**Background**

An integrator builds camera stations for one customer's inspection benches. Each station needs a hand-set parallel link platform that carries a small camera and lets an operator place it by hand, then lock it. No power is available for the platform. The platform stands loose on a table during trials and is bolted down in service.

**Goals**

- Carry a centred 1 kg camera.
- Shift it at least 45 mm from the middle in every horizontal direction, lift it at least 25 mm, and tilt it at least 10° each way. The full amounts need not be available together.
- With the platform level, a sideways shift must not change its tilt.
- Sideways setting needs no tools. Height and tilt may use small hand tools.
- Locked, hold the camera anywhere in the range with at least twice the holding torque that its weight asks.
- Freed, neither the empty nor the loaded platform may drop or spring up.
- Standing loose, it must not tip while it is being set.

**Constraints**

- 50 a year.
- Base within 230 × 210 mm. Height at most 265 mm without the camera. Mass at most 3.5 kg.
- Camera: 1/4-20 UNC socket to ISO 1222. Body up to 150 mm wide and 70 mm deep, with the socket up to 10 mm from the middle of its depth. The lens does not hang below the body.
- Bench: four M5 threaded holes on 192 × 51 mm.
- The integrator's clips need two M3 threads 52 mm apart on the front and on the rear of the base, and two M3 threads 23 mm apart beneath each of those sides.
- Indoor workshop with light dust. It is reset several times a day, and the operator must not have to readjust how stiffly the freed platform moves.

The designer's answer:

**What the camera asks of the links**

The worst place is full sideways lean at full height. I take 20° of lean and 172 mm between joint centres. The camera (10 N), the top (11 N) and a share of the struts (3 N) make 24 N. The joints together must hold 24 × 172 × sin 20° = 1.41 N·m.

**Links that keep the camera level**

1. *Four equal, parallel struts.* With their lengths locked they form a parallelogram, so a level top stays level as it shifts without twisting. Six crossed struts would fix every freedom by length alone, but each shift would then mean freeing and resetting all six.
2. *Four, not three.* Three feet beneath their spheres would put the tipping edge 60 mm from the middle; four would put it at 79.5 mm. At full lean with the camera, three would tip at (60 × 39 − 1,410) / 197 ≈ 5 N on the grips, and four at about 8.5 N. Moving the top takes 9 N, so the four feet stand further out, on bars (15). On such bars three struts would stand as firmly, but their freed joints would drag with only 1.6 × 3/4 = 1.2 N·m, too little for the camera's 1.41 N·m.
3. *Strut length.* A 45 mm shift at 20° needs at least 45 / sin 20° = 132 mm at mid stroke. The slide inside the strut needs more, so a strut runs from 142 to 172 mm. Its 157 mm middle gives 54 mm of shift. Over a 132 mm pitch, 30 mm of stroke tilts the top by asin(30/132) = 13°.

**Friction that holds but still moves by hand**

4. *Eight ball joints.* Each has a 20 mm polished, nickel-plated 42CrMo4 ball between two greased acetal cones. The ball bears on a ring 60° from the axis whatever the exact sizes, so torque is 31 mm × coefficient × thrust. The ball sits 7 mm from its sphere's centre toward the strut, which keeps the mouth's cone to about 14 mm at its wide end for the full swing. A felt ring wipes dust off the ball.
5. *Foot joints are set once.* A coil spring gives 30 × (15.8 − 11.5) = 129 N and follows wear. The M26 × 1 plug behind it moves this between 84 and 213 N, until the freed top sways at 1.6 N·m. That is 1.6 / 0.172 = 9 N at the grips. At a coefficient of 0.05 it takes 1.6 / (4 × 0.031 × 0.05) − 52 = 206 N, where the 52 N come from the head joint's own spring. A drag of 1.2 N·m would spare the operator 2 N, but let the camera sink beyond 17° of lean at full stroke.
6. *Head joints carry the sway lock.* The cap of each upper 50 mm sphere is the knob. In 1.5 turns it presses seven disc springs by 1.5 mm and, after the seats' give, adds about 530 N. A rigid screw would lose its load as the acetal creeps; here 0.1 mm of creep costs about 40 N. The closed seam is the stop, so nobody can overtighten it.
7. *Torque shut.* At a coefficient of 0.05 each head joint gives 0.031 × 0.05 × 582 = 0.90 N·m. Four of them with the feet hold 4.9 N·m.
8. *The neck.* At a coefficient of 0.10 a shut head joint passes 1.8 N·m through the 6 mm neck: 32 × 1,800 / (π × 6³) = 85 MPa. Trebled at the sharp root beside the ball, that is 255 MPa, still well below the 450 MPa or so that steel at 30 HRC bears in repeated bending.

**Setting height when one strut is redundant**

9. *Sliding rods, not turnbuckles.* Three lengths fix height and tilt, and the fourth strut must follow. A freed rod follows by itself; a threaded strut would have to be matched to the other three.
10. *Clamp.* An M4 screw squeezes a slit brass sleeve onto the 8 mm rod, which leaves the rod unmarked. At 0.6 N·m it presses with 0.6 / (0.2 × 0.004) = 750 N. Two sides at 0.15 hold about 220 N, against 24 N if one strut took everything.
11. *Balance.* A spring lifts each rod with 6.6 N shut and 2.8 N fully out. A strut carries 3.3 N bare and 5.8 N with the camera. The difference is never above 3.3 N, and two sprung pins drag with 5 N.

**Frames a straight driver can reach**

12. *Open frames of milled aluminium beams.* The cross beams' lugs and the corner straps sit in notches in the spheres. Cross beams are screwed from inside while nothing stands opposite. Side beams are screwed from outside into stainless corner straps.
13. *Camera plate.* It hangs between the upper spheres, with its pads 22.5 mm below their tops, so the camera sits low. The gap of 82 mm takes a 70 mm body. The screw slides 12 mm each way to centre it, and 171 mm between the grips takes its width. Over a 148 mm span, 10 N gives 370 N·mm. The lower 5.5 mm of the slotted section alone keeps that under 4 MPa, and 6061-T6 yields at about 240 MPa.
14. *Bench fixing.* Two wings carry 5.5 mm holes for the M5 bolts. Their lands stop the bolts after the rubber feet are squeezed by 0.8 mm.
15. *Foot bars.* A bar of 206 × 15 × 10 mm is screwed to the outer face of each wing, with a rubber foot under each end. The tipping edge lies 103 mm from the middle at the front and rear, and 113 mm at the sides. At the outward stop the bare stand tips at (103 × 31 − 14 × 172 × sin 20°) / 197 ≈ 12 N, and with the camera at (103 × 41 − 1,410) / 197 ≈ 14 N. Feet beneath the spheres would give 7.5 and 8.5 N.

**Making 50 a year**

- Beams, wings, foot bars, blocks and plate: 6061-T6, milled from flat bar, clear anodised. Inside corners take the cutter's radius.
- Spheres: housings and caps turned from 6061-T6; the housings and base caps are then notched. At 400 housings a year, dedicated casting tools are hard to justify.
- Strut tubes, tube plugs, lock collars and grips: turned 6061-T6, with flats or bosses milled where they need them, anodised.
- Coil springs: coiled from spring steel. Camera screw: turned stainless 303.
- Ball-joint plugs, pistons and clamp sleeves: turned brass C360. Seats: turned acetal.
- Rods: stainless 304, one plain diameter so that they can be ground centreless.
- Thrust plates and push pins: 42CrMo4, turned from pre-tempered bar. Ball studs likewise, then broached.
- Straps, felt and rubber: laser cut.
- Bought: disc springs, PTFE-lined bushes, spring plungers, grip spacers, screws, nuts and an E-clip.
- There are no cables or hoses. The camera's own lead hangs outside the frame.

**Assembly and service**

1. Put wiper, mouth seat and greased stud into each housing, then the rear seat, at the head joints a thrust plate, and the springs and plug.
2. Put the caps on the foot joints, then a strap on every joint. The foot joints also take set screws. Screw two corners to each cross beam.
3. Screw the wings and grips to their side beams. Join ends and sides on a flat fixture, then fit the plate blocks.
4. Build the struts and screw them to the head studs, with a key through the head plug. Then screw the foot studs in from below.
5. Drop in the push pins and fit the upper caps. Bolt the wings to a raised fixture that is open beneath the foot joints, as the stand has no feet yet and would tip under the gauge. Swing the top to bed the seats, set the foot plugs by a force gauge on the grips, and lock them.
6. Glue the rubber feet to the foot bars and screw these to the wings. They go on this late because they stand in front of the side beams' lower screws and the outer set screws. Fit the camera plate.

In service an upper cap unscrews to reach its push pin and the head plug. The disc springs lie behind that plug, which must come out too.

**Check against the brief**

The model does not yet include the bellows and boots called for below.

- Shift: met, 54 mm at mid stroke and 49 mm with the struts shut, for the 45 mm asked. From mid stroke the top sinks 157 × (1 − cos 20°) = 9 mm on the way.
- Lift: met, 30 mm for 25 mm. Tilt: met, 13° for 10°, from mid stroke only.
- Level during a shift: not shown. It holds with equal struts and no twist. Twisting the top while it is shifted tilts it a little, at full lean by tan 20° = 0.36° for each degree, and only the joints' friction and the hands on the grips resist that. A trial must show how far hands twist it; if the camera's tilt then changes, the top needs a guide that bars twist. Once the top is tilted, swaying it also changes the tilt a little.
- Tools: met. Caps turn by hand; the strut locks take a 2 mm key and a 7 mm spanner.
- Holding: to be tested. I calculate 4.9 / 1.41 = 3.5 times, and estimate 2.4 times with all tolerances adverse and the seats crept. The friction coefficients are handbook values.
- Freed: to be tested. The open joints drag with 1.6 N·m, against the 1.41 N·m that the camera asks at full lean and full stroke, so no cap needs setting for drag. The foot plugs are then close to their limit of 213 N: at a coefficient below 1.41 / (4 × 0.031 × 265) = 0.043 the camera would still sink at full lean, and the foot joints would need stiffer springs. The slides balance on paper.
- Tipping: to be tested. At the outward stop I calculate that 14 N tips stand and camera, and 12 N the bare stand. Upright they take 20 and 15 N. Moving the top takes 9 N from upright. Pulling it back from the stop with the camera takes (1,600 + 1,410) / 162 ≈ 19 N, but that way the stand tips only at (103 × 41 + 1,410) / 197 ≈ 29 N. A pull test must confirm this.
- Base: met, 226 × 206 mm within 230 × 210 mm. Height: met, 237 mm, or 239 mm with the caps open, under the limit of 265 mm.
- Mass: met as drawn, against 3.5 kg. The pieces add up to about 3.2 kg, above my first allowance of 2.7 kg. The bellows and boots must stay within the 0.3 kg left.
- Camera and bench interfaces: met, by the sizes in 13 and wing holes on 192 × 51 mm. Bodies deeper than 82 mm, or lenses that hang low, need a riser. Clips: the threads are 52 and 23 mm apart, as asked, but the room is open. Beneath the base, a clip and its screw head have only 2.7 mm of room once it is bolted down. A button head takes 1.65 mm of that, so the integrator must tell us the clip's thickness; above 1 mm, the lands and feet must grow.
- Friction without readjustment: to be tested. With 1.6 N·m against 1.41 N·m, no lean needs a cap set for drag, and springs follow the wear.
- Dust: to be tested. The bush is the slide's only seal until the bellows called for below cover the rod.
- Finger safety: missed. The gap between a shut strut and its upper sphere is 7 mm upright and closes to about 3 mm on one side at full lean, which can pinch a finger. No platform may ship until soft rubber bellows run from each upper sphere down over the strut's sleeve, to follow the rod's 30 mm of stroke, and soft boots cover the same gap at the foot of each strut. The folds, the wall and the fixing of both have still to be worked out, clear of the strut locks. A trial must show that the bellows fold far enough at full lean and push with less than the 5 − 3.3 = 1.7 N that the slides' drag has to spare.

design.py (build123d, millimetres) builds the pieces and their assembly, and ends with product, the parts list, where each made piece names the folder of its shop programs. Its other words: bodies: what moves as one, the first standing still; joins: how the copies of a body hold; joints: a tree, each at 0 in the pose drawn; loops: pins that close a linkage; springs: their two ends; order: each copy with the way it comes from, and how far; show: about six seconds of the product at work; carries: the load of its use; yearly: how many are made in a year; spec: the ratings, loads, sizes and flows of such a product; drives: what moves each axis; tools: tool points with their payload; tolerances: datums, sizes and fits that matter, by piece. Part 1 of 2:

FILE: design.py
"""Four-strut parallel link platform: a hand-set camera support on eight friction ball joints."""
import math

from build123d import *


# ---- Skeleton
SPHERE_R = 25
PITCH = 132  # sphere centres, left to right and front to back
HALF = PITCH / 2
FLAT = 18  # from a sphere's centre to the flat that faces its strut
PIVOT = 7  # from a sphere's centre to its ball's centre
SWING = 20  # each way from upright
SWING_STOP = SWING + 1  # where the neck lies against the mouth's cone
STROKE = 30  # of each strut

SHIFT, RISE, ROLL = -28, 157, -1.7
CORNERS = {"front left": (-1, -1), "front right": (1, -1), "rear right": (1, 1), "rear left": (-1, 1)}
SPIN = {"front left": -35, "front right": -105, "rear right": -60, "rear left": -115}

# ---- Threads: major diameter, pitch, tap drill, clearance hole
M3, M3_PITCH, M3_DRILL, M3_CLEAR = 3, 0.5, 2.5, 3.4
M4, M4_PITCH, M4_DRILL, M4_CLEAR = 4, 0.7, 3.3, 4.5
M5, M5_PITCH, M5_DRILL, M5_CLEAR = 5, 0.8, 4.2, 5.5
M3_HEAD_BORE = 6.2  # counterbore for a button head
FINE = 1  # pitch of the plug and tube threads
EDGE, LEAD = 0.3, 0.5  # broken edge, lead-in chamfer

# ---- Socket housing and caps (z from the sphere's centre toward the strut)
MOUTH_D, MOUTH_SINK = 18.5, 0.8
SEAT_BORE, SEAT_FLOOR = 22, 15.5
PLUG_THREAD, PLUG_RELIEF_D, RELIEF = 26, 26.4, 2  # M26 x 1
HOUSING_THREAD, CAP_THREAD = 7.5, 12.5  # thread depths
CAP_HOLLOW_D, CAP_HOLLOW = 44, 3  # lightens a top cap, which seats on its rim
CAP_FLOOR = -19  # leaves room to back a foot joint's plug off by a turn and a half
NOTCH, NOTCH_R = 10, 2  # the corner of the frame sits in this notch
LUG_SCREW = 17.8  # from the sphere's centre to the corner screws
HOUSING_SCREWS, CAP_SCREW = (3.3, 9.6), -5  # their heights
CORNER_TAP, CORNER_DRILL = 8, 10
BASE_CAP_END, CAP_KEY_HOLE = -21, 10  # the keys for the plug and the stud pass through this hole
FOOT_L, FOOT_W, FOOT_T = 20, 10, 5  # 60 Shore rubber under each end of a foot bar, which is as wide
PLUG_LOCK_DIP, PLUG_LOCK_TURNS = 24, (-55, 145)  # set screws that keep a foot joint's plug from turning, their inner ends

# ---- Ball joint (z from the ball's centre)
# Balls, seats, disc springs and the top caps' threads are greased with Nyogel 767A, a damping grease that acetal bears
BALL_D, BALL_FLAT = 20, 9  # the ball is held to h8 and polished to Ra 0.4
NECK_D, NECK_END, CONE_END, SHOULDER = 6, 13, 14.6, 18
SHOULDER_D = 7.6  # thinner than the rod, so that it stays clear of the bush when a strut is shut
STUD_THREAD, STUD_RUN_OUT = 10, 1.5
STUD_KEY, STUD_KEY_DEPTH, STUD_KEY_DRILL, BROACH_PILOT = 4, 4, 5.5, 0.1
STUD_TAP, STUD_DRILL, STUD_PILOT_D, STUD_PILOT = 11.5, 14.5, M5_CLEAR, 2.5  # tapped hole for a stud
SEAT_ANGLE = 60  # from the axis to the ring on which the ball bears in each cone, whatever their sizes; friction torque = 31 mm x coefficient x thrust
SEAT_GAP, SEAT_CONE_END = 3.5, 6.5  # where each cone begins and ends
MOUTH_SEAT_D, WIPER_RECESS = 21.9, 18
MOUTH_SEAT_BACK = SEAT_FLOOR - PIVOT
WIPER_OD, WIPER_ID, WIPER_T = WIPER_RECESS + 0.2, 13.6, 1.5  # oversize, so that it stays in its recess
REAR_SEAT_D, REAR_SEAT_BACK, REAR_SEAT_HOLE, REAR_SEAT_LAND = 21.8, 11, 11, 1
REAR_RECESS_D, REAR_RECESS_FLOOR = 18.2, 10  # takes the seat spring or the thrust plate

# ---- Springs and plugs (z from the sphere's centre). Coil springs: wire, outside diameter, active coils, free length
SEAT_BACK = PIVOT - REAR_RECESS_FLOOR
SEAT_SPRING, SEAT_SPRING_L = (2.1, 17, 2, 15.8), 11.5  # in the foot joints; ground ends; presses with 129 N
PLUG_TRAVEL = 2.8
PLUG_STEP = PIVOT - REAR_SEAT_BACK - PLUG_TRAVEL
PLUG_FLOOR = SEAT_BACK - SEAT_SPRING_L
PLUG_RIM, PLUG_THREAD_END, PLUG_BACK = 5.5, -10, -17.5
PLUG_SPRING_BORE, PLUG_TAIL_D, PLUG_KEY = 17.5, 21, 8
HEAD_PLUG_RIM = HOUSING_THREAD + RELIEF  # a head joint's plug is screwed home on the housing's shoulder, with 6 N m

# ---- Sway locks: each top cap is a hand knob that presses disc springs onto its ball, until its seam closes
THRUST_D, THRUST_T, THRUST_BOSS_D, THRUST_H = 18, 1.5, 13, 3
HEAD_SPRING = (1.8, 17, 2, 13.4)  # ground ends; keeps a freed head joint seated with 52 N
HEAD_SPRING_L = SEAT_SPRING_L - THRUST_T
DISC_OD, DISC_ID, DISC_T, DISC_FREE, DISCS = 12.5, 6.2, 0.7, 1, 7  # DIN 2093 A 12.5, stacked alternately
CAP_TRAVEL = 1.5  # from first touch to a closed seam: 530 N after the seats' give, for 1 N m of the hand; the discs are flat at 2.1
STACK_L = DISCS * DISC_FREE - CAP_TRAVEL
STACK_START = SEAT_BACK - THRUST_H
PIN_HEAD_D, PIN_STEM_D, PIN_STEM_L = 7.8, 6, 7.8  # the push pin drops in through the plug's key socket
PIN_HEAD_L = STACK_START - STACK_L - CAP_FLOOR
CAP_TURN, CAP_OFF = 360 * CAP_TRAVEL / FINE, 360 * (-PLUG_THREAD_END - CAP_HOLLOW) / FINE  # the first frees the ball, the second takes the cap off

# ---- Strut (z from the lower ball's centre)
TUBE_D = 17
TUBE_BORE = 12
TUBE_START, TUBE_END = 28, 92
TUBE_THREAD, TUBE_THREAD_DEPTH, TUBE_RELIEF_D = 14, 8, 14.3  # M14 x 1
SPIGOT_L, SPIGOT_RELIEF_D = 8, 12.4
COLLAR_D, COLLAR_L, SLEEVE_L = 18.5, 16, 16
BOSS_W, BOSS_FACE, BOSS_FILLET, BOSSES = 8.5, 10.5, 3.5, 3
PLUG_FLATS, PLUG_FLATS_L = 15, 5  # for a spanner, at the foot of the tube plug
COLLAR_BORE, REAM_DRILL, REAM_STOP = 8.4, 9.8, 0.5
BUSH_ID, BUSH_OD, BUSH_L = 8, 10, 10  # wrapped bush, sold oversize for an H7 seat
BUSH_LEAD, BUSH_LEAD_ANGLE = 1, 20
BUSH_LEAD_R = BUSH_LEAD * math.tan(math.radians(BUSH_LEAD_ANGLE))
CLAMP_OD, CLAMP_ID, CLAMP_HOLE = 9.98, 8.03, 4.3  # the clamp sleeve
CLAMP_SLIT, CLAMP_SLIT_TURN = 1, 60  # width, and angle from the lock screw
STRUT_TOP = TUBE_END + COLLAR_L + SLEEVE_L
STRUT_SHUT = STRUT_TOP + SHOULDER  # ball to ball with the rod right in
ROD_D = 7.97  # near the low limit of 8 f7, the fit for the bush
STRUT_SPRING = (0.65, 11, 13, 67)  # lifts with 2.8 to 6.6 N; a strut carries 3.3 N bare and 5.8 N with the camera
SPRING_SEAT = TUBE_START + SPIGOT_L
STEM_D, PILOT_L = 9.4, 2  # the piston's stem and the tube plug's pilot stand inside that spring
PISTON_D, PISTON_FLANGE, PISTON_WEB, PISTON_RECESS_D = 11.6, 3, 5, 7.4
PISTON_SOCKET_D, PISTON_SOCKET = 8.1, 1.5
PISTON_START = SPRING_SEAT + PILOT_L
PISTON_L = TUBE_END - SPIGOT_L - PISTON_START - STROKE
STRUT_SPRING_SHUT = PILOT_L + PISTON_L - PISTON_FLANGE
ROD_L = STRUT_TOP - (PISTON_START + PISTON_L - PISTON_SOCKET)
M4_TAP, M4_DEPTH = 9.5, 12  # blind M4 holes
PLUG_LOCK_SCREW = (M3, 8, 1.4, 0.7, 1.5, 1.8)  # thread, length, tip diameter, tip length, key, socket depth; drawn in one with its brass tip
LOCK_SCREW_L = 12  # turned with a 2 mm key; at 0.6 N m it clamps the rod against 220 N
LOCK_TURN, LOCK_OFF = 90, 13 * 360  # a quarter turn frees the rod; thirteen take the screw out of collar and nut
NUT_TURN, NUT_OFF = 60, 10 * 360  # its jam nut seats on the boss, and is slackened by one flat; ten turns take it off
PLUNGER_L, PLUNGER_PIN_D = 12, 1.8
PLUNGER_OUT = 0.4  # of the pin's 1.5 of stroke: two plungers press with 10 N each, and a freed rod drags with 5 N

# ---- Beams (x along, y toward the struts, z outward from the line between two spheres)
CLEAR_R = SPHERE_R + 0.3  # the beams stand just clear of the spheres
WALL_T, BLEND_R, BLEND_H, BLEND_FOOT = 5, 2.5, 2.8, 26.2
LUG_T, LUG_END, LUG_CHAMFER, STEP_X = 4, HALF - NOTCH, 1.5, 37
CORNER_R, SMALL_R = 3.5, 1.6  # inside corners
WALL_BOTTOM, WALL_SHOULDER, WALL_CREST, CREST_R = -10.5, 8.5, 2.7, 1
SLOT_X, SLOT_W, SLOT_FLOOR = 26, 10, 0
RECESS_BOTTOM, RECESS_DEPTH, SLOT_HOLE_Y = -5.3, 1, -2.7
LIP_L, LIP_W, LIP_H = 70, 1.5, 0.8
RAIL_BOTTOM, RAIL_TOP, RAIL_INNER, RAIL_OUTER, RAIL_ROUND = -22.5, -13, -20, -3, 3
KEEL_L, KEEL_H = 40, 1.5  # the step under the middle of the rail
BLANKING_X, BLANKING_Z = 11.5, -6  # two screws close the accessory holes under the rail
BLANKING_L, BLANKING_TAP, BLANKING_DRILL = 5, 6, 7
WEB_BOTTOM, WEB_OUTER, HORN_TIP = -15, 2, 49
RIM_R, RIM_H, RIM_BOTTOM = 23.4, 2, -6
BAR_EDGE, BAR_INNER = 5.5, -2  # upper cross beam
TOP_LUG_EDGE, TOP_LUG_X = 0.6, 43  # the top caps turn clear of the lugs
STRAP_T, SIDE_OUTER = 3, -0.5  # corner straps and side beams
STRAP_END, STRAP_R = HALF - NOTCH - LUG_T - 0.4, 1
SIDE_INNER = -NOTCH - STRAP_T
RAIL_END = HALF + SIDE_INNER - 0.2
DECK, HORN_X, HORN_R = 2.5, 32, 5.5
REGISTER_X = HORN_X - 0.1  # a side beam's raised middle lies between its two straps
BASE_SIDE_SCREWS, TOP_SIDE_SCREWS = [(38, -16), (38, 12)], [(36, 4.8), (36, 13.5)]  # driven from outside, past the spheres
SIDE_BORE_DEPTH = 2.5
LUG_X = HALF - LUG_SCREW
BASE_SCREWS = (*HOUSING_SCREWS, CAP_SCREW)
BASE_Z = FOOT_T - BASE_CAP_END  # height of the lower spheres' centres

# ---- Mounting wings
WING_OUTER, WING_L, WING_R, WING_CHAMFER = 103, 66, 4, 1
WING_W, WING_H = WING_OUTER - HALF - SIDE_OUTER, DECK - RAIL_BOTTOM
WING_SCREW_X, WING_SCREW_Y, WING_BORE_D, WING_BORE_DEPTH = 26, -10, 8, 4.5
WING_HOLE_X, WING_HOLE_Y = 25.5, 30.5  # for M5 bolts to a bench or rig
LAND_D, FOOT_SQUEEZE = 10, 0.8  # the bolts squeeze the feet so far, with about 200 N each, and then clamp the lands
LAND_H = BASE_Z + RAIL_BOTTOM - FOOT_SQUEEZE
WING_POCKET_L, WING_POCKET_W, WING_POCKET_Y, WING_POCKET_DEPTH, WING_POCKET_R = 42, 20, 13.5, 21, 6

# ---- Foot bars, on the wings' outer faces
FOOT_BAR_L, FOOT_BAR_H, FOOT_BAR_SCREW_X = 206, 15, 16
FOOT_BAR_Z = BASE_CAP_END - RAIL_BOTTOM  # from a wing's underside up to its bar's

# ---- Grips and camera mount (heights from the upper spheres' centres toward the struts)
GRIP_D, GRIP_CHAMFER = 18, 1
GRIP_L, GRIP_FLAT = 60, 7.5
GRIP_Y, GRIP_SCREW_X, SPACER_D, SPACER_L = 4.5, 22, 8, 20
BLOCK_W, BLOCK_T, BLOCK_TOP, BLOCK_BOTTOM = 45, 6, 3.5, 20
BLOCK_SCREW_X, BLOCK_SCREW_Y = 19.5, 9
PLATE_W, PLATE_T, RIB_W, RIB_H, PLATE_SEAT = 34, 5, 29, 3.5, 6.5
PLATE_H = PLATE_T + RIB_H
RIB_PLAY, SADDLE_W, SADDLE_FLOOR = 0.2, 35, 7.2
PLATE_SCREW_X, PLATE_BORE_DEPTH, BLOCK_TAP, BLOCK_DRILL = 8, 4, 6.5, 8.5
PLATE_SCREW_Y = HALF + WALL_T + BLOCK_T / 2
PLATE_L = 158  # spans both blocks
RIB_L = 2 * PLATE_SCREW_Y + BLOCK_T  # flush with the blocks, so that the plate's ends stand over it
PAD_L, PAD_W, PAD_T, PAD_R, PAD_PLAY = 44, 7, 2, 3, 0.2
PAD_X, PAD_RECESS = 11.3, 1.5  # a pad on each side of the camera screw
CAMERA_D, CAMERA_PITCH, CAMERA_PROUD = 6.35, 1.27, 4.5  # 1/4-20 UNC, ISO 1222 tripod screw
CAMERA_TIP = PLATE_H + PAD_T - PAD_RECESS + CAMERA_PROUD
CAMERA_SLOT_W, CAMERA_TRAVEL = 6.6, 12  # the screw slides so far each way, to fit a camera's body between the spheres
CLIP_SLOT_W, CLIP_SLOT_DEPTH = 12, 3  # the E-clip runs in this channel
KNOB_D, KNOB_L = 20, 6  # knurled but drawn plain
CLIP_GROOVE_D, CLIP_GROOVE_W, CLIP_Z = 5, 0.8, 5.8  # for a DIN 6799 clip

UP = (Align.CENTER, Align.CENTER, Align.MIN)
DOWN = (Align.CENTER, Align.CENTER, Align.MAX)
BOSS_PLACES = [Rot(0, 0, k * 360 / BOSSES) * Pos(0, 0, COLLAR_L / 2) * Rot(0, 90, 0) for k in range(BOSSES)]  # z along the lock screw, then along each plunger
PLUG_LOCK_PLACES = [Rot(0, 0, turn) * Rot(0, 90 + PLUG_LOCK_DIP, 0) for turn in PLUG_LOCK_TURNS]  # z square to the sphere's skin
BLANKING_PLACES = [Pos(side * BLANKING_X, RAIL_BOTTOM, BLANKING_Z) * Rot(90, 0, 0) for side in (-1, 1)]  # z out of the rail's underside
PLUG_LOCK_TIP = (PLUG_THREAD + PLUG_LOCK_SCREW[2] * math.sin(math.radians(PLUG_LOCK_DIP))) / 2 / math.cos(math.radians(PLUG_LOCK_DIP))  # where the tip meets the plug


def chord(radius, offset):
    """Half the chord of a circle at this distance from its centre."""
    return math.sqrt(radius**2 - offset**2)


def box_face(x0, x1, y0, y1):
    return Pos((x0 + x1) / 2, (y0 + y1) / 2) * Face.make_rect(x1 - x0, y1 - y0)


def near(vertices, *points):
    """The vertices at these points and at their mirror images across x = 0."""
    return [v for v in vertices if any(math.hypot(abs(v.X) - x, v.Y - y) < 0.01 for x, y in points)]


def tapped_hole(d, drill, tap_depth, drill_depth):
    """A blind tapped hole from z = 0 down."""
    with BuildPart(mode=Mode.PRIVATE) as hole:
        Cylinder(d / 2, tap_depth, align=DOWN)
        Cylinder(drill / 2, drill_depth, align=DOWN)
    return hole.part


def turned(*points):
    """A solid of revolution about z through (radius, z) points."""
    with BuildPart(mode=Mode.PRIVATE) as solid:
        with BuildSketch(Plane.XZ):
            Polygon(*points, align=None)
        revolve(axis=Axis.Z)
    return solid.part


# ---------------------------------------------------------------- ball joint
def corner_notch(heights):
    """What is cut from a sphere to seat it on the frame: the notch, and tapped holes in both its faces."""
    hole = tapped_hole(M3, M3_DRILL, CORNER_TAP, CORNER_DRILL)
    with BuildPart(mode=Mode.PRIVATE) as cutter:
        with BuildSketch():
            with Locations((NOTCH, NOTCH)):
                RectangleRounded(SPHERE_R, SPHERE_R, NOTCH_R, align=Align.MIN)
        extrude(amount=SPHERE_R, both=True)
        for z in heights:
            with Locations(Plane((LUG_SCREW, NOTCH, z), z_dir=(0, 1, 0)), Plane((NOTCH, LUG_SCREW, z), z_dir=(1, 0, 0))):
                add(hole)
    return cutter.part


def throat(z):
    """The radius of the mouth's cone at this height in the housing."""
    stop = math.radians(SWING_STOP)
    return NECK_D / 2 / math.cos(stop) + (z - PIVOT) * math.tan(stop)


def make_socket_housing():
    seam, top = (chord(SPHERE_R, EDGE), EDGE), (chord(SPHERE_R, FLAT), FLAT)
    thread, relief, bore, mouth = PLUG_THREAD / 2, PLUG_RELIEF_D / 2, SEAT_BORE / 2, MOUTH_D / 2
    step = HOUSING_THREAD + RELIEF
    notch = corner_notch(HOUSING_SCREWS)
    with BuildPart() as housing:
        with BuildSketch(Plane.XZ):
            with BuildLine():
                RadiusArc(seam, top, -SPHERE_R)
                Polyline(top, (mouth, FLAT), (throat(FLAT - MOUTH_SINK), FLAT - MOUTH_SINK), (throat(SEAT_FLOOR), SEAT_FLOOR), (bore, SEAT_FLOOR),
                         (bore, step + LEAD), (bore + LEAD, step), (relief, step), (relief, HOUSING_THREAD), (thread, HOUSING_THREAD),
                         (thread, EDGE), (thread + EDGE, 0), (SPHERE_R - EDGE, 0), seam)
            make_face()
        revolve(axis=Axis.Z)
        add(notch, mode=Mode.SUBTRACT)
    return housing.part


def cap_blank():
    seam = (chord(SPHERE_R, EDGE), -EDGE)
    with BuildPart(mode=Mode.PRIVATE) as blank:
        with BuildSketch(Plane.XZ):
            with BuildLine():
                RadiusArc(seam, (0, -SPHERE_R), SPHERE_R)
                Polyline((0, -SPHERE_R), (0, 0), (SPHERE_R - EDGE, 0), seam)
            make_face()
        revolve(axis=Axis.Z)
    return blank.part


def make_top_cap():
    """The knob of a sway lock. It turns on the head plug, its floor bears on the push pin, and the housing is its stop."""
    thread, relief, minor, hollow, step = PLUG_THREAD / 2, PLUG_RELIEF_D / 2, (PLUG_THREAD - FINE) / 2, CAP_HOLLOW_D / 2, -CAP_THREAD - RELIEF
    blank = cap_blank()
    room = turned((0, 0), (hollow + EDGE, 0), (hollow, -EDGE), (hollow, -CAP_HOLLOW), (thread + EDGE, -CAP_HOLLOW), (thread, -CAP_HOLLOW - EDGE),
                  (thread, -CAP_THREAD), (relief, -CAP_THREAD), (relief, step), (minor, step), (minor, CAP_FLOOR), (0, CAP_FLOOR))
    with BuildPart() as cap:
        add(blank)
        add(room, mode=Mode.SUBTRACT)
    return cap.part


def make_base_cap():
    """Covers a foot joint's plug, and is screwed to the cross beam and the strap."""
    bore = PLUG_RELIEF_D / 2
    blank, notch = cap_blank(), corner_notch([CAP_SCREW])
    room = turned((0, 0), (bore + EDGE, 0), (bore, -EDGE), (bore, CAP_FLOOR), (0, CAP_FLOOR))
    underside = turned((0, BASE_CAP_END), (SPHERE_R, BASE_CAP_END), (SPHERE_R, -SPHERE_R - 1), (0, -SPHERE_R - 1))
    with BuildPart() as cap:
        add(blank)
        add([room, underside], mode=Mode.SUBTRACT)
        Hole(CAP_KEY_HOLE / 2)
        with Locations(*PLUG_LOCK_PLACES):
            Cylinder(M3 / 2, SPHERE_R, align=UP, mode=Mode.SUBTRACT)
        add(notch, mode=Mode.SUBTRACT)
    return cap.part


def make_rubber_foot():
    with BuildPart() as foot:
        with BuildSketch():
            RectangleRounded(FOOT_L, FOOT_W, PAD_R)
        extrude(amount=FOOT_T)
    return foot.part


def make_ball_stud():
    ball, neck, shoulder, thread, tip = BALL_D / 2, NECK_D / 2, SHOULDER_D / 2, M5 / 2, SHOULDER + STUD_THREAD
    pole, root = (chord(ball, BALL_FLAT), -BALL_FLAT), (neck, chord(ball, neck))
    with BuildPart() as stud:
        with BuildSketch(Plane.XZ):
            with BuildLine():
                ThreePointArc(pole, (ball, 0), root)
                Polyline(root, (neck, NECK_END), (shoulder, CONE_END), (shoulder, SHOULDER), (thread, SHOULDER),
                         (thread, tip - LEAD), (thread - LEAD, tip), (0, tip), (0, -BALL_FLAT), pole)
            make_face()
        revolve(axis=Axis.Z)
        with BuildSketch(Plane.XY.offset(-BALL_FLAT)):
            RegularPolygon(STUD_KEY / 2, 6, major_radius=False)
        extrude(amount=STUD_KEY_DEPTH, mode=Mode.SUBTRACT)
        with Locations((0, 0, -BALL_FLAT)):
            Cylinder((STUD_KEY + BROACH_PILOT) / 2, STUD_KEY_DRILL, align=UP, mode=Mode.SUBTRACT)
    return stud.part


def seat_cone(z):
    """The radius of a seat's cone at this distance from the ball's centre."""
    angle = math.radians(SEAT_ANGLE)
    return (BALL_D / 2 - z * math.cos(angle)) / math.sin(angle)


def make_mouth_seat():
    r, back, recess, hole = MOUTH_SEAT_D / 2, MOUTH_SEAT_BACK, WIPER_RECESS / 2, seat_cone(SEAT_CONE_END)
    ring = turned((hole, SEAT_CONE_END), (seat_cone(SEAT_GAP), SEAT_GAP), (r, SEAT_GAP), (r, back - EDGE), (r - EDGE, back), (recess + EDGE, back),
                  (recess, back - EDGE), (recess, back - WIPER_T), (hole, back - WIPER_T))
    with BuildPart() as seat:
        add(ring)
    return seat.part


def rear_seat_hollow():
    """The cone, and the relief behind it that keeps clear of the ball."""
    waist, hole = seat_cone(SEAT_CONE_END), REAR_SEAT_HOLE / 2
    return [(seat_cone(SEAT_GAP), -SEAT_GAP), (waist, -SEAT_CONE_END), (waist, -SEAT_CONE_END - REAR_SEAT_LAND), (hole, REAR_SEAT_LAND - REAR_RECESS_FLOOR), (hole, -REAR_RECESS_FLOOR)]


def make_rear_seat():
    r, back, recess = REAR_SEAT_D / 2, -REAR_SEAT_BACK, REAR_RECESS_D / 2
    ring = turned(*rear_seat_hollow(), (recess, -REAR_RECESS_FLOOR), (recess, back + EDGE), (recess + EDGE, back), (r - LEAD, back), (r, back + LEAD), (r, -SEAT_GAP))
    with BuildPart() as seat:
        add(ring)
    return seat.part


def make_wiper_ring():
    with BuildPart() as ring:
        Cylinder(WIPER_OD / 2, WIPER_T, align=UP)
        Hole(WIPER_ID / 2)
    return ring.part


def make_coil(spring, length):
    """A compression spring at its fitted length."""
    wire, outside = spring[:2]
    return make_ring(outside - 2 * wire, outside, length)


def make_seat_spring():
    return make_coil(SEAT_SPRING, SEAT_SPRING_L)


def make_head_spring():
    return make_coil(HEAD_SPRING, HEAD_SPRING_L)


def seat_plug(rim):
    """Holds the rear seat and its spring."""
    r, tail, bore, pocket = PLUG_THREAD / 2, PLUG_TAIL_D / 2, SEAT_BORE / 2, PLUG_SPRING_BORE / 2
    cup = turned((0, PLUG_BACK), (tail - EDGE, PLUG_BACK), (tail, PLUG_BACK + EDGE), (tail, PLUG_THREAD_END), (r - LEAD, PLUG_THREAD_END), (r, PLUG_THREAD_END + LEAD),
                 (r, rim - LEAD), (r - LEAD, rim), (bore + EDGE, rim), (bore, rim - EDGE), (bore, PLUG_STEP),
                 (pocket + LEAD, PLUG_STEP), (pocket, PLUG_STEP - LEAD), (pocket, PLUG_FLOOR), (0, PLUG_FLOOR))
    with BuildPart() as plug:
        add(cup)
        with BuildSketch():
            RegularPolygon(PLUG_KEY / 2, 6, major_radius=False)
        extrude(amount=PLUG_BACK, mode=Mode.SUBTRACT)
        Hole((PLUG_KEY + BROACH_PILOT) / 2)
    return plug.part


def make_preload_plug():
    """Sets a foot joint's friction, once, at the maker's."""
    return seat_plug(PLUG_RIM)


def make_head_plug():
    """Stands fast in its housing, and is the spindle that the top cap turns on."""
    return seat_plug(HEAD_PLUG_RIM)


def make_thrust_plate():
    """Lies in a head joint's rear seat. Its flange takes the head spring, and its boss the disc springs."""
    r, boss, hole = THRUST_D / 2, THRUST_BOSS_D / 2, DISC_ID / 2
    body = turned((hole + LEAD, 0), (r - EDGE, 0), (r, EDGE), (r, THRUST_T), (boss, THRUST_T), (boss, THRUST_H),
                  (hole + EDGE, THRUST_H), (hole, THRUST_H - EDGE), (hole, LEAD))
    with BuildPart() as plate:
        add(body)
    return plate.part


def make_push_pin():
    """Its stem guides the disc springs, and its shoulder, on z = 0, presses them."""
    head, stem = PIN_HEAD_D / 2, PIN_STEM_D / 2
    body = turned((0, -PIN_STEM_L), (stem - LEAD, -PIN_STEM_L), (stem, LEAD - PIN_STEM_L), (stem, 0), (head, 0),
                  (head, PIN_HEAD_L - LEAD), (head - LEAD, PIN_HEAD_L), (0, PIN_HEAD_L))
    with BuildPart() as pin:
        add(body)
    return pin.part


# ---------------------------------------------------------------- strut
def spigot_points(way):
    """A threaded spigot that stands on z = 0 and points up (1) or down (-1)."""
    neck, thread = SPIGOT_RELIEF_D / 2, TUBE_THREAD / 2
    return [(neck, 0), (neck, way * RELIEF), (thread, way * RELIEF), (thread, way * (SPIGOT_L - LEAD)), (thread - LEAD, way * SPIGOT_L)]


def spanner_flats(across, start, length):
    """What is cut from a round piece to leave two flats, square to x."""
    with BuildPart(mode=Mode.PRIVATE) as cutter:
        with Locations((0, 0, start)), PolarLocations(across / 2, 2):
            Box(across, 2 * across, length, align=(Align.MIN, Align.CENTER, Align.MIN))
    return cutter.part


def make_tube_plug():
    r, pilot, foot, top = TUBE_D / 2, STEM_D / 2, SHOULDER - TUBE_START, SPIGOT_L + PILOT_L
    body = turned((STUD_PILOT_D / 2, foot), (r - LEAD, foot), (r, foot + LEAD), (r, -EDGE), (r - EDGE, 0), *spigot_points(1),
                  (pilot, SPIGOT_L), (pilot, top - EDGE), (pilot - EDGE, top), (M5_DRILL / 2, top), (M5_DRILL / 2, foot + STUD_TAP), (M5 / 2, foot + STUD_TAP),
                  (M5 / 2, foot + STUD_PILOT), (STUD_PILOT_D / 2, foot + STUD_PILOT))
    flats = spanner_flats(PLUG_FLATS, foot, PLUG_FLATS_L)
    with BuildPart() as plug:
        add(body)
        add(flats, mode=Mode.SUBTRACT)
    return plug.part


def make_strut_tube():
    length, thread, relief, bore = TUBE_END - TUBE_START, TUBE_THREAD / 2, TUBE_RELIEF_D / 2, TUBE_BORE / 2
    step = TUBE_THREAD_DEPTH + RELIEF
    socket = turned((0, 0), (thread + EDGE, 0), (thread, EDGE), (thread, TUBE_THREAD_DEPTH), (relief, TUBE_THREAD_DEPTH),
                    (relief, step), (bore + EDGE, step), (bore, step + EDGE), (0, step + EDGE))
    with BuildPart() as tube:
        Cylinder(TUBE_D / 2, length, align=UP)
        Hole(bore)
        with Locations(Pos(0, 0, 0), Pos(0, 0, length) * Rot(180, 0, 0)):
            add(socket, mode=Mode.SUBTRACT)
    return tube.part


def make_lock_collar():
    r, top, bush = TUBE_D / 2, COLLAR_L + SLEEVE_L, BUSH_OD / 2
    sleeve = turned((0, -SPIGOT_L), *spigot_points(-1)[::-1], (r, 0), (r, top - LEAD), (r - LEAD, top), (0, top))
    bore = turned((0, -SPIGOT_L), (COLLAR_BORE / 2, -SPIGOT_L), (COLLAR_BORE / 2, 0), (REAM_DRILL / 2, 0), (REAM_DRILL / 2, REAM_STOP), (bush, REAM_STOP),
                  (bush, top - BUSH_LEAD), (bush + BUSH_LEAD_R, top), (0, top))
    with BuildPart() as collar:
        add(sleeve)
        with BuildSketch() as lobes:
            Circle(COLLAR_D / 2)
            with PolarLocations(BOSS_FACE / 2, BOSSES):
                Rectangle(BOSS_FACE, BOSS_W)
            roots = lobes.vertices().filter_by(lambda v: abs(math.hypot(v.X, v.Y) - COLLAR_D / 2) < 0.01)
            fillet(roots, BOSS_FILLET)
        extrude(amount=COLLAR_L)
        add(bore, mode=Mode.SUBTRACT)
        with Locations(*BOSS_PLACES):
            Cylinder(M4 / 2, BOSS_FACE, align=UP, mode=Mode.SUBTRACT)
    return collar.part


def make_clamp_sleeve():
    """The rod's lower bearing. The lock screw squeezes it onto the rod, and the two plungers reach through it."""
    r, bore = CLAMP_OD / 2, CLAMP_ID / 2
    body = turned((bore + EDGE, 0), (r - BUSH_LEAD_R, 0), (r, BUSH_LEAD), (r, COLLAR_L - BUSH_LEAD), (r - BUSH_LEAD_R, COLLAR_L), (bore + EDGE, COLLAR_L),
                  (bore, COLLAR_L - EDGE), (bore, EDGE))
    with BuildPart() as sleeve:
        add(body)
        with Locations(*BOSS_PLACES[1:]):
            Cylinder(CLAMP_HOLE / 2, CLAMP_OD, align=UP, mode=Mode.SUBTRACT)
        with Locations(Rot(0, 0, CLAMP_SLIT_TURN)):
            Box(CLAMP_OD, CLAMP_SLIT, COLLAR_L, align=(Align.MIN, Align.CENTER, Align.MIN), mode=Mode.SUBTRACT)
    return sleeve.part


def make_strut_rod():
    """Ground round from end to end. A key in its stop screw holds it while the head stud is tightened."""
    stud_hole, stop_hole = tapped_hole(M5, M5_DRILL, STUD_TAP, STUD_DRILL), tapped_hole(M4, M4_DRILL, M4_TAP, M4_DEPTH)
    with BuildPart() as rod:
        Cylinder(ROD_D / 2, ROD_L, align=DOWN)
        chamfer(rod.edges().filter_by(GeomType.CIRCLE), EDGE)
        add(stud_hole, mode=Mode.SUBTRACT)
        Hole(STUD_PILOT_D / 2, STUD_PILOT)
        with Locations(Pos(0, 0, -ROD_L) * Rot(180, 0, 0)):
            add(stop_hole, mode=Mode.SUBTRACT)
    return rod.part


def make_guide_piston():
    """Guides the strut spring, and stops the rod at both ends of the stroke."""
    r, stem, recess, socket, hole = PISTON_D / 2, STEM_D / 2, PISTON_RECESS_D / 2, PISTON_SOCKET_D / 2, M4_CLEAR / 2
    flange, seat = PISTON_L - PISTON_FLANGE, PISTON_L - PISTON_SOCKET
    body = turned((recess, 0), (stem - EDGE, 0), (stem, EDGE), (stem, flange), (r, flange), (r, PISTON_L), (socket + EDGE, PISTON_L),
                  (socket, PISTON_L - EDGE), (socket, seat), (hole, seat), (hole, seat - PISTON_WEB), (recess, seat - PISTON_WEB))
    with BuildPart() as piston:
        add(body)
    return piston.part


def make_left_strut_spring():
    """All four strut springs are alike; the left and the right ones stand at different lengths."""
    return make_coil(STRUT_SPRING, STRUT_SPRING_SHUT + OUT[0])


def make_right_strut_spring():
    return make_coil(STRUT_SPRING, STRUT_SPRING_SHUT + OUT[1])


# ---------------------------------------------------------------- frames
def clear_spheres():
    """Takes the room for both spheres out of the sketch in hand."""
    with GridLocations(PITCH, 1, 2, 1):
        Circle(CLEAR_R, mode=Mode.SUBTRACT)


def blended(part, y0, y1):
    """The beam with the coves that run from its outer face up to its two spheres, between two heights."""
    with BuildPart(mode=Mode.PRIVATE) as beam:
        add(part)
        with BuildSketch(Plane.XY.offset(WALL_T)):
            with GridLocations(PITCH, 1, 2, 1):
                Circle(BLEND_FOOT)
            add(box_face(-HORN_TIP, HORN_TIP, y0, y1), mode=Mode.INTERSECT)
            clear_spheres()
        extrude(amount=BLEND_H)
        feet = beam.edges().filter_by(GeomType.CIRCLE).filter_by(lambda e: abs(e.radius - BLEND_FOOT) + abs(e.center().Z - WALL_T) < 0.01)
        fillet(feet, BLEND_R)
    return beam.part


def lug_screws(heights):
    return [(side * LUG_X, y) for side in (-1, 1) for y in heights]


def both_ends(points):
    return [(side * x, y) for side in (-1, 1) for x, y in points]


def lug_tips(part):
    """The edges of a cross beam that lie in the corners of the spheres' notches."""
    return part.edges().filter_by(Axis.Y).filter_by(lambda e: abs(abs(e.center().X) - LUG_END) + abs(e.center().Z + NOTCH) < 0.01)


def make_base_cross_beam():
    arch_foot = HALF - chord(SPHERE_R, WALL_SHOULDER)
    slot_in, slot_out = SLOT_X - SLOT_W / 2, SLOT_X + SLOT_W / 2
    hole = tapped_hole(M3, M3_DRILL, BLANKING_TAP, BLANKING_DRILL)
    with BuildPart() as beam:
        # Rail along the inside
        with BuildSketch(Plane.XY.offset(RAIL_INNER)):
            add(box_face(-RAIL_END, RAIL_END, RAIL_BOTTOM - KEEL_H, RAIL_TOP))
            with Locations((0, RAIL_BOTTOM)), GridLocations(KEEL_L + PITCH, 1, 2, 1):
                RectangleRounded(PITCH, FLAT, CORNER_R, align=(Align.CENTER, Align.MAX), mode=Mode.SUBTRACT)
        extrude(amount=-NOTCH - RAIL_INNER)
        fillet(beam.edges().filter_by(Axis.X).group_by(Axis.Z)[0].sort_by(Axis.Y)[-1], RAIL_ROUND)
        # Arched lugs that sit in the spheres' notches
        with BuildSketch(Plane.XY.offset(-NOTCH)) as lugs:
            with GridLocations(PITCH, 1, 2, 1):
                Circle(SPHERE_R)
            add(box_face(-LUG_END, LUG_END, RAIL_BOTTOM, WALL_SHOULDER))
            add(box_face(-LUG_END, LUG_END, RAIL_BOTTOM, FLAT), mode=Mode.INTERSECT)
            add(box_face(-STEP_X, STEP_X, RAIL_TOP, FLAT), mode=Mode.SUBTRACT)
            fillet(near(lugs.vertices(), (STEP_X, RAIL_TOP), (arch_foot, WALL_SHOULDER)), CORNER_R)
        extrude(amount=-LUG_T)
        chamfer(lug_tips(beam.part), LUG_CHAMFER)
        with BuildSketch(Plane.XY.offset(-NOTCH - LUG_T)):
            with GridLocations(PITCH, 1, 2, 1):
                Circle(SPHERE_R)
                Circle(RIM_R, mode=Mode.SUBTRACT)
            add(box_face(-LUG_END, LUG_END, RIM_BOTTOM, FLAT), mode=Mode.INTERSECT)
        extrude(amount=-RIM_H)
        # Steps from the lugs out to the wall
        for bottom, outer in ((RAIL_BOTTOM, RAIL_OUTER), (WEB_BOTTOM, 0)):
            with BuildSketch(Plane.XY.offset(-NOTCH)) as steps:
                add(box_face(-HORN_TIP, HORN_TIP, bottom, WALL_SHOULDER))
                add(box_face(-STEP_X, STEP_X, RAIL_TOP, FLAT), mode=Mode.SUBTRACT)
                fillet(near(steps.vertices(), (STEP_X, RAIL_TOP)), CORNER_R)
                clear_spheres()
            extrude(amount=NOTCH + outer)
        # Wall with its crest and two slots
        for bottom, outer in ((WEB_BOTTOM, WEB_OUTER), (WALL_BOTTOM, WALL_T)):
            with BuildSketch() as wall:
                add(box_face(-HORN_TIP, HORN_TIP, bottom, WALL_SHOULDER))
                add(box_face(-slot_out, slot_out, SLOT_FLOOR, FLAT), mode=Mode.SUBTRACT)
                add(box_face(-slot_in, slot_in, bottom, WALL_CREST))
                fillet(near(wall.vertices(), (slot_in, SLOT_FLOOR), (slot_out, SLOT_FLOOR)), SMALL_R)
                clear_spheres()
            extrude(amount=outer)
        fillet(beam.edges().filter_by(Axis.Z).filter_by(lambda e: abs(abs(e.center().X) - slot_in) + abs(e.center().Y - WALL_CREST) < 0.01), CREST_R)
        add(blended(beam.part, WALL_BOTTOM, WALL_SHOULDER), mode=Mode.REPLACE)
        extrude(Pos(0, 0, WALL_T) * box_face(-LIP_L / 2, LIP_L / 2, WALL_BOTTOM, WALL_BOTTOM + LIP_W), amount=LIP_H)
        # Recesses and accessory holes under the slots
        with BuildSketch(Plane.XY.offset(WALL_T)):
            with Locations((-SLOT_X, RECESS_BOTTOM), (SLOT_X, RECESS_BOTTOM)):
                RectangleRounded(SLOT_W, FLAT, SMALL_R, align=(Align.CENTER, Align.MIN))
        extrude(amount=-RECESS_DEPTH, mode=Mode.SUBTRACT)
        with Locations((-SLOT_X, SLOT_HOLE_Y), (SLOT_X, SLOT_HOLE_Y)):
            Hole(M3 / 2)
        with Locations(*BLANKING_PLACES):
            add(hole, mode=Mode.SUBTRACT)
        with Locations(*lug_screws(BASE_SCREWS)):
            Hole(M3_CLEAR / 2)
    return beam.part


def corner_strap(bottom, corner_r, heights, side_screws):
    """Lies in a sphere's notch and takes the side beam's screws. x from the corner screws; turned over, it serves the beam's other end."""
    with BuildPart() as strap:
        with BuildSketch() as outline:
            add(box_face(HORN_X - LUG_X, STRAP_END - LUG_X, bottom, FLAT))
            corners = [(v.X, v.Y) for v in outline.vertices().sort_by(lambda v: v.X - v.Y)]
            for (x, y), radius in zip(corners, (corner_r, STRAP_R, STRAP_R, STRAP_R)):
                fillet(outline.vertices().sort_by_distance((x, y, 0))[0], radius)
        extrude(amount=STRAP_T)
        with Locations(*[(0, y) for y in heights]):
            Hole(M3_CLEAR / 2)
        with Locations(*[(x - LUG_X, y) for x, y in side_screws]):
            Hole(M3 / 2)
    return strap.part


def make_base_strap():
    return corner_strap(RAIL_BOTTOM, HORN_R, BASE_SCREWS, BASE_SIDE_SCREWS)


def make_top_strap():
    return corner_strap(TOP_LUG_EDGE, STRAP_R, HOUSING_SCREWS, TOP_SIDE_SCREWS)


def make_base_side_beam():
    with BuildPart() as beam:
        with BuildSketch(Plane.XY.offset(-NOTCH)) as outline:
            add(box_face(-HORN_TIP, HORN_TIP, RAIL_BOTTOM, FLAT))
            add(box_face(-HORN_X, HORN_X, DECK, FLAT), mode=Mode.SUBTRACT)
            fillet(near(outline.vertices(), (HORN_X, DECK), (HORN_X, FLAT)), HORN_R)
            clear_spheres()
        extrude(amount=NOTCH + SIDE_OUTER)
        extrude(Pos(0, 0, SIDE_INNER) * box_face(-REGISTER_X, REGISTER_X, RAIL_BOTTOM, DECK), amount=STRAP_T)
        with Locations((0, 0, SIDE_OUTER)), Locations(*both_ends(BASE_SIDE_SCREWS)):
            CounterBoreHole(M3_CLEAR / 2, M3_HEAD_BORE / 2, SIDE_BORE_DEPTH)
        with Locations(*[Pos(side * WING_SCREW_X, WING_SCREW_Y, SIDE_INNER) * Rot(180, 0, 0) for side in (-1, 1)]):
            CounterBoreHole(M4_CLEAR / 2, WING_BORE_D / 2, WING_BORE_DEPTH)
    return beam.part


def make_mounting_wing():
    """x along the side beam, y outward from it, z up from the underside."""
    hole = tapped_hole(M4, M4_DRILL, M4_TAP, M4_DEPTH)
    with BuildPart() as wing:
        with BuildSketch() as outline:
            add(box_face(-WING_L / 2, WING_L / 2, 0, WING_W))
            fillet(near(outline.vertices(), (WING_L / 2, WING_W)), WING_R)
        extrude(amount=WING_H)
        chamfer(wing.edges().group_by(Axis.Z)[-1].sort_by(Axis.Y)[1:], WING_CHAMFER)
        with BuildSketch():
            with Locations((0, WING_POCKET_Y)):
                RectangleRounded(WING_POCKET_L, WING_POCKET_W, WING_POCKET_R)
        extrude(amount=WING_POCKET_DEPTH, mode=Mode.SUBTRACT)
        with Locations((-WING_HOLE_X, WING_HOLE_Y), (WING_HOLE_X, WING_HOLE_Y)):
            Cylinder(LAND_D / 2, LAND_H, align=DOWN)
            Hole(M5_CLEAR / 2)
        with Locations(*[Plane((side * WING_SCREW_X, 0, WING_SCREW_Y - RAIL_BOTTOM), z_dir=(0, -1, 0)) for side in (-1, 1)]):
            add(hole, mode=Mode.SUBTRACT)
        with Locations(*[Plane((side * FOOT_BAR_SCREW_X, WING_W, FOOT_BAR_Z + FOOT_BAR_H / 2), z_dir=(0, 1, 0)) for side in (-1, 1)]):
            add(hole, mode=Mode.SUBTRACT)
    return wing.part


def make_foot_bar():
    """x along the side beam, y outward from the wing, z up from the rubber feet."""
    with BuildPart() as bar:
        with BuildSketch():
            RectangleRounded(FOOT_BAR_L, FOOT_W, PAD_R, align=(Align.CENTER, Align.MIN))
        extrude(amount=FOOT_BAR_H)
        with Locations(*[Plane((side * FOOT_BAR_SCREW_X, FOOT_W, FOOT_BAR_H / 2), z_dir=(0, 1, 0)) for side in (-1, 1)]):
            CounterBoreHole(M4_CLEAR / 2, WING_BORE_D / 2, WING_BORE_DEPTH)
    return bar.part


def make_rubber_pad():
    with BuildPart() as pad:
        with BuildSketch():
            RectangleRounded(PAD_L, PAD_W, PAD_R)
        extrude(amount=PAD_T)
    return pad.part


def make_top_cross_beam():
    with BuildPart() as beam:
        # Lugs that sit in the spheres' notches
        with BuildSketch(Plane.XY.offset(-NOTCH)) as lugs:
            add(box_face(-LUG_END, LUG_END, TOP_LUG_EDGE, FLAT))
            add(box_face(-TOP_LUG_X, TOP_LUG_X, 0, BAR_EDGE), mode=Mode.SUBTRACT)
            add(box_face(-STEP_X, STEP_X, 0, FLAT), mode=Mode.SUBTRACT)
            fillet(near(lugs.vertices(), (TOP_LUG_X, BAR_EDGE)), CORNER_R)
        extrude(amount=-LUG_T)
        chamfer(lug_tips(beam.part), LUG_CHAMFER)
        # Steps from the lugs out to the bar
        with BuildSketch(Plane.XY.offset(-NOTCH)):
            add(box_face(-HORN_TIP, HORN_TIP, BAR_EDGE, FLAT))
            add(box_face(-STEP_X, STEP_X, 0, FLAT), mode=Mode.SUBTRACT)
            clear_spheres()
        extrude(amount=NOTCH + BAR_INNER)
        # Bar, with a saddle under the camera plate
        with BuildSketch(Plane.XY.offset(BAR_INNER)):
            add(box_face(-HORN_TIP, HORN_TIP, BAR_EDGE, FLAT))
            RectangleRounded(SADDLE_W, 2 * SADDLE_FLOOR, CORNER_R, mode=Mode.SUBTRACT)
            clear_spheres()
        extrude(amount=WALL_T - BAR_INNER)
        add(blended(beam.part, BAR_EDGE, FLAT), mode=Mode.REPLACE)
        with Locations((-BLOCK_SCREW_X, BLOCK_SCREW_Y), (BLOCK_SCREW_X, BLOCK_SCREW_Y)):
            Hole(M3 / 2)
        with Locations(*lug_screws(HOUSING_SCREWS)):
            Hole(M3_CLEAR / 2)
    return beam.part


def make_top_side_beam():
    with BuildPart() as beam:
        extrude(Pos(0, 0, SIDE_INNER) * box_face(-REGISTER_X, REGISTER_X, TOP_LUG_EDGE, FLAT), amount=STRAP_T)
        with BuildSketch(Plane.XY.offset(-NOTCH)):
            add(box_face(-HORN_TIP, HORN_TIP, TOP_LUG_EDGE, FLAT))
            clear_spheres()
        extrude(amount=NOTCH + SIDE_OUTER)
        with Locations((0, 0, SIDE_OUTER)), Locations(*both_ends(TOP_SIDE_SCREWS)):
            CounterBoreHole(M3_CLEAR / 2, M3_HEAD_BORE / 2, SIDE_BORE_DEPTH)
        with Locations((-GRIP_SCREW_X, GRIP_Y), (GRIP_SCREW_X, GRIP_Y)):
            Hole(M4_CLEAR / 2)
    return beam.part


def make_grip():
    """Along z, with a flat toward +x for its two spacers."""
    hole = tapped_hole(M4, M4_DRILL, M4_TAP, M4_DEPTH)
    with BuildPart() as grip:
        Cylinder(GRIP_D / 2, GRIP_L)
        chamfer(grip.edges().filter_by(GeomType.CIRCLE), GRIP_CHAMFER)
        split(bisect_by=Plane.YZ.offset(GRIP_FLAT), keep=Keep.BOTTOM)
        with Locations(*[Plane((GRIP_FLAT, 0, side * GRIP_SCREW_X), z_dir=(1, 0, 0)) for side in (-1, 1)]):
            add(hole, mode=Mode.SUBTRACT)
    return grip.part


def make_plate_block():
    """Carries one end of the camera plate, whose rib drops into the channel."""
    hole, channel = tapped_hole(M3, M3_DRILL, BLOCK_TAP, BLOCK_DRILL), RIB_W / 2 + RIB_PLAY / 2
    with BuildPart() as block:
        with BuildSketch():
            add(box_face(-BLOCK_W / 2, BLOCK_W / 2, BLOCK_TOP, BLOCK_BOTTOM))
            add(box_face(-channel, channel, 0, PLATE_SEAT), mode=Mode.SUBTRACT)
        extrude(amount=BLOCK_T)
        with Locations((-BLOCK_SCREW_X, BLOCK_SCREW_Y), (BLOCK_SCREW_X, BLOCK_SCREW_Y)):
            Hole(M3_CLEAR / 2)
        with Locations(*[Plane((side * PLATE_SCREW_X, PLATE_SEAT, BLOCK_T / 2), z_dir=(0, -1, 0)) for side in (-1, 1)]):
            add(hole, mode=Mode.SUBTRACT)
    return block.part


def make_camera_plate():
    with BuildPart() as plate:
        Box(RIB_W, RIB_L, RIB_H, align=UP)
        chamfer(plate.edges().filter_by(Axis.Y).group_by(Axis.Z)[0], LEAD)
        with Locations((0, 0, RIB_H)):
            Box(PLATE_W, PLATE_L, PLATE_T, align=UP)
        with Locations((0, 0, PLATE_H)), GridLocations(2 * PLATE_SCREW_X, 2 * PLATE_SCREW_Y, 2, 2):
            CounterBoreHole(M3_CLEAR / 2, M3_HEAD_BORE / 2, PLATE_BORE_DEPTH)
        with BuildSketch(Plane.XY.offset(PLATE_H)):
            with GridLocations(2 * PAD_X, 1, 2, 1):
                RectangleRounded(PAD_W + 2 * PAD_PLAY, PAD_L + 2 * PAD_PLAY, PAD_R + PAD_PLAY)
        extrude(amount=-PAD_RECESS, mode=Mode.SUBTRACT)
        for width, depth in ((CLIP_SLOT_W, CLIP_SLOT_DEPTH), (CAMERA_SLOT_W, PLATE_H)):
            with BuildSketch(Plane.XY.offset(PLATE_H)):
                SlotCenterToCenter(2 * CAMERA_TRAVEL, width, rotation=90)
            extrude(amount=-depth, mode=Mode.SUBTRACT)
    return plate.part


def make_camera_screw():
    knob, r, groove, tip = KNOB_D / 2, CAMERA_D / 2, CLIP_GROOVE_D / 2, CAMERA_TIP
    body = turned((0, -KNOB_L), (knob - LEAD, -KNOB_L), (knob, LEAD - KNOB_L), (knob, -LEAD), (knob - LEAD, 0), (r, 0),
                  (r, CLIP_Z), (groove, CLIP_Z), (groove, CLIP_Z + CLIP_GROOVE_W), (r, CLIP_Z + CLIP_GROOVE_W),
                  (r, tip - LEAD), (r - LEAD, tip), (0, tip))
    with BuildPart() as screw:
        add(body)
    return screw.part


# ---------------------------------------------------------------- bought parts
def make_ring(bore, outside, length):
    with BuildPart() as ring:
        Cylinder(outside / 2, length, align=UP)
        Hole(bore / 2)
    return ring.part

def make_cap_screw(length):
    """ISO 4762 M4."""
    with BuildPart() as screw:
        Cylinder(M4 / 2, length, align=DOWN)
        Cylinder(3.5, 4, align=UP)
        chamfer([screw.edges().sort_by(Axis.Z)[k] for k in (0, -1)], 0.4)
        with BuildSketch(Plane.XY.offset(4)):
            RegularPolygon(1.5, 6, major_radius=False)
        extrude(amount=-2.2, mode=Mode.SUBTRACT)
    return screw.part


def make_button_screw(length):
    """ISO 7380 M3."""
    with BuildPart() as screw:
        with BuildSketch(Plane.XZ):
            with BuildLine():
                Polyline((1.2, 1.65), (0, 1.65), (0, -length), (1.15, -length), (M3 / 2, 0.35 - length), (M3 / 2, 0), (2.85, 0), (2.85, 0.25))
                RadiusArc((2.85, 0.25), (1.2, 1.65), -3.5)
            make_face()
        revolve(axis=Axis.Z)
        with BuildSketch(Plane.XY.offset(1.65)):
            RegularPolygon(1, 6, major_radius=False)
        extrude(amount=-1.1, mode=Mode.SUBTRACT)
    return screw.part


def make_set_screw(d, length, tip_d, tip_l, key, socket):
    """Its brass tip stands on z = 0."""
    with BuildPart() as screw:
        with Locations((0, 0, tip_l)):
            Cylinder(d / 2, length - tip_l, align=UP)
        chamfer(screw.edges().filter_by(GeomType.CIRCLE), d / 10)
        Cylinder(tip_d / 2, tip_l, align=UP)
        with BuildSketch(Plane.XY.offset(length)):
            RegularPolygon(key / 2, 6, major_radius=False)
        extrude(amount=-socket, mode=Mode.SUBTRACT)
    return screw.part


def make_lock_screw():
    """ISO 4026 M4."""
    with BuildPart() as screw:
        Cylinder(M4 / 2, LOCK_SCREW_L, align=DOWN)
        chamfer(screw.edges().sort_by(Axis.Z)[0], 0.45)
        with BuildSketch():
            RegularPolygon(1, 6, major_radius=False)
        extrude(amount=-4.7, mode=Mode.SUBTRACT)
    return screw.part


def make_drag_plunger():
    """Its sprung pin stands on z = 0, pressed in, and is drawn in one with the body."""
    with BuildPart() as plunger:
        with Locations((0, 0, PLUNGER_OUT)):
            Cylinder(M4 / 2, PLUNGER_L, align=UP)
        chamfer(plunger.edges().filter_by(GeomType.CIRCLE), 0.4)
        Cylinder(PLUNGER_PIN_D / 2, PLUNGER_OUT, align=UP)
        with Locations((0, 0, PLUNGER_OUT + PLUNGER_L)):
            Box(M4, 0.6, 0.7, align=DOWN, mode=Mode.SUBTRACT)
    return plunger.part


def make_disc_spring():
    """DIN 2093 A 12.5, as it is pressed with the cap shut. Its outer edge stands on z = 0."""
    height = STACK_L / DISCS
    cone = turned((DISC_OD / 2, 0), (DISC_OD / 2, DISC_T), (DISC_ID / 2, height), (DISC_ID / 2, height - DISC_T))
    with BuildPart() as disc:
        add(cone)
    return disc.part


def make_lock_nut():
    """ISO 4032 M4."""
    blank = turned((M4 / 2, 0), (3.5, 0), (4.1, 0.45), (4.1, 2.75), (3.5, 3.2), (M4 / 2, 3.2))
    with BuildPart() as nut:
        with BuildSketch():
            RegularPolygon(3.5, 6, major_radius=False)
        extrude(amount=3.2)
        add(blank, mode=Mode.INTERSECT)
    return nut.part


def make_e_clip():
    """DIN 6799 5."""
    with BuildPart() as clip:
        with BuildSketch():
            Circle(5.5)
            Circle(CLIP_GROOVE_D / 2, mode=Mode.SUBTRACT)
            Rectangle(6, 4.1, align=(Align.MIN, Align.CENTER), mode=Mode.SUBTRACT)
        extrude(amount=0.7)
    return clip.part


# ---------------------------------------------------------------- places
FLIP = Rot(180, 0, 0)
BASE = Pos(0, 0, BASE_Z)
PLATFORM = Pos(SHIFT, 0, BASE_Z + RISE) * Rot(0, ROLL, 0)
TOP = PLATFORM * FLIP  # like BASE, its z points toward the struts
SPHERE_TURN = {(-1, -1): 0, (1, -1): 90, (1, 1): 180, (-1, 1): 270}  # turns a notch toward the middle

LOWER = [BASE * Pos(x * HALF, y * HALF) * Rot(0, 0, SPHERE_TURN[x, y]) for x, y in CORNERS.values()]
UPPER = [TOP * Pos(x * HALF, -y * HALF) * Rot(0, 0, SPHERE_TURN[x, -y]) for x, y in CORNERS.values()]
SPHERES = LOWER + UPPER
BALLS = [sphere * Pos(0, 0, PIVOT) for sphere in SPHERES]
SPANS = [b.position - a.position for a, b in zip(BALLS[:4], BALLS[4:])]
STRUTS = [ball_at * Rot(0, math.degrees(math.atan2(span.X, span.Z)), 0) * Rot(0, 0, SPIN[name])
          for ball_at, span, name in zip((Pos(b.position) for b in BALLS), SPANS, CORNERS)]
OUT = [span.length - STRUT_SHUT for span in SPANS]  # how far each rod is drawn out
RODS = [strut * Pos(0, 0, out) for strut, out in zip(STRUTS, OUT)]
LOCKS = [strut * Pos(0, 0, TUBE_END) * BOSS_PLACES[0] for strut in STRUTS]
PLUNGERS = [strut * Pos(0, 0, TUBE_END) * boss for strut in STRUTS for boss in BOSS_PLACES[1:]]
PLUG_LOCKS = [sphere * place * Pos(0, 0, PLUG_LOCK_TIP) for sphere in LOWER for place in PLUG_LOCK_PLACES]
STACKS = [sphere * Pos(0, 0, STACK_START) * FLIP for sphere in UPPER]  # z toward the top cap
DISC_PLACES = [stack * Pos(0, 0, (k + k % 2) * STACK_L / DISCS) * Rot(180 * (k % 2), 0, 0) for stack in STACKS for k in range(DISCS)]


def beam_places(frame, *turns):
    return [frame * Rot(0, 0, turn) * Pos(0, -HALF) * Rot(90, 0, 0) for turn in turns]


BASE_CROSS, BASE_SIDES = beam_places(BASE, 0, 180), beam_places(BASE, 270, 90)  # front, rear; left, right
TOP_CROSS, TOP_SIDES = beam_places(TOP, 180, 0), beam_places(TOP, 270, 90)
WINGS = [side * Pos(0, RAIL_BOTTOM, SIDE_OUTER) * Rot(-90, 0, 0) * Rot(0, 0, 180) for side in BASE_SIDES]
FOOT_BARS = [wing * Pos(0, WING_W, FOOT_BAR_Z) for wing in WINGS]
PLATE = PLATFORM * Pos(0, 0, -PLATE_SEAT)


def corner_screws(beams, lug, heights):
    return [beam * Pos(x, y, -NOTCH - lug) * FLIP for beam in beams for x, y in lug_screws(heights)]


def strap_places(beams):
    return [beam * end for beam in beams for end in (Pos(-LUG_X, 0, -NOTCH) * Rot(0, 180, 0), Pos(LUG_X, 0, SIDE_INNER))]


def side_screws(beams, points):
    return [beam * Pos(x, y, SIDE_OUTER - SIDE_BORE_DEPTH) for beam in beams for x, y in both_ends(points)]


BASE_STRAPS, TOP_STRAPS = strap_places(BASE_SIDES), strap_places(TOP_SIDES)
BASE_CORNER_SCREWS = corner_screws(BASE_SIDES, STRAP_T, BASE_SCREWS) + corner_screws(BASE_CROSS, LUG_T, BASE_SCREWS)
TOP_CORNER_SCREWS = corner_screws(TOP_SIDES, STRAP_T, HOUSING_SCREWS) + corner_screws(TOP_CROSS, LUG_T, HOUSING_SCREWS)
BASE_BEAM_SCREWS, TOP_BEAM_SCREWS = side_screws(BASE_SIDES, BASE_SIDE_SCREWS), side_screws(TOP_SIDES, TOP_SIDE_SCREWS)

if __name__ == "__main__":
    housing, stud, seat_spring, plug = make_socket_housing(), make_ball_stud(), make_seat_spring(), make_preload_plug()
    top_cap, base_cap, foot, pad = make_top_cap(), make_base_cap(), make_rubber_foot(), make_rubber_pad()
    mouth_seat, rear_seat, wiper = make_mouth_seat(), make_rear_seat(), make_wiper_ring()
    head_plug, head_spring, thrust_plate, disc, push_pin = make_head_plug(), make_head_spring(), make_thrust_plate(), make_disc_spring(), make_push_pin()
    tube_plug, tube, collar, rod, piston = make_tube_plug(), make_strut_tube(), make_lock_collar(), make_strut_rod(), make_guide_piston()
    clamp, left_spring, right_spring = make_clamp_sleeve(), make_left_strut_spring(), make_right_strut_spring()
    base_cross, base_side, base_strap, wing, foot_bar = make_base_cross_beam(), make_base_side_beam(), make_base_strap(), make_mounting_wing(), make_foot_bar()
    top_cross, top_side, top_strap, grip, block = make_top_cross_beam(), make_top_side_beam(), make_top_strap(), make_grip(), make_plate_block()
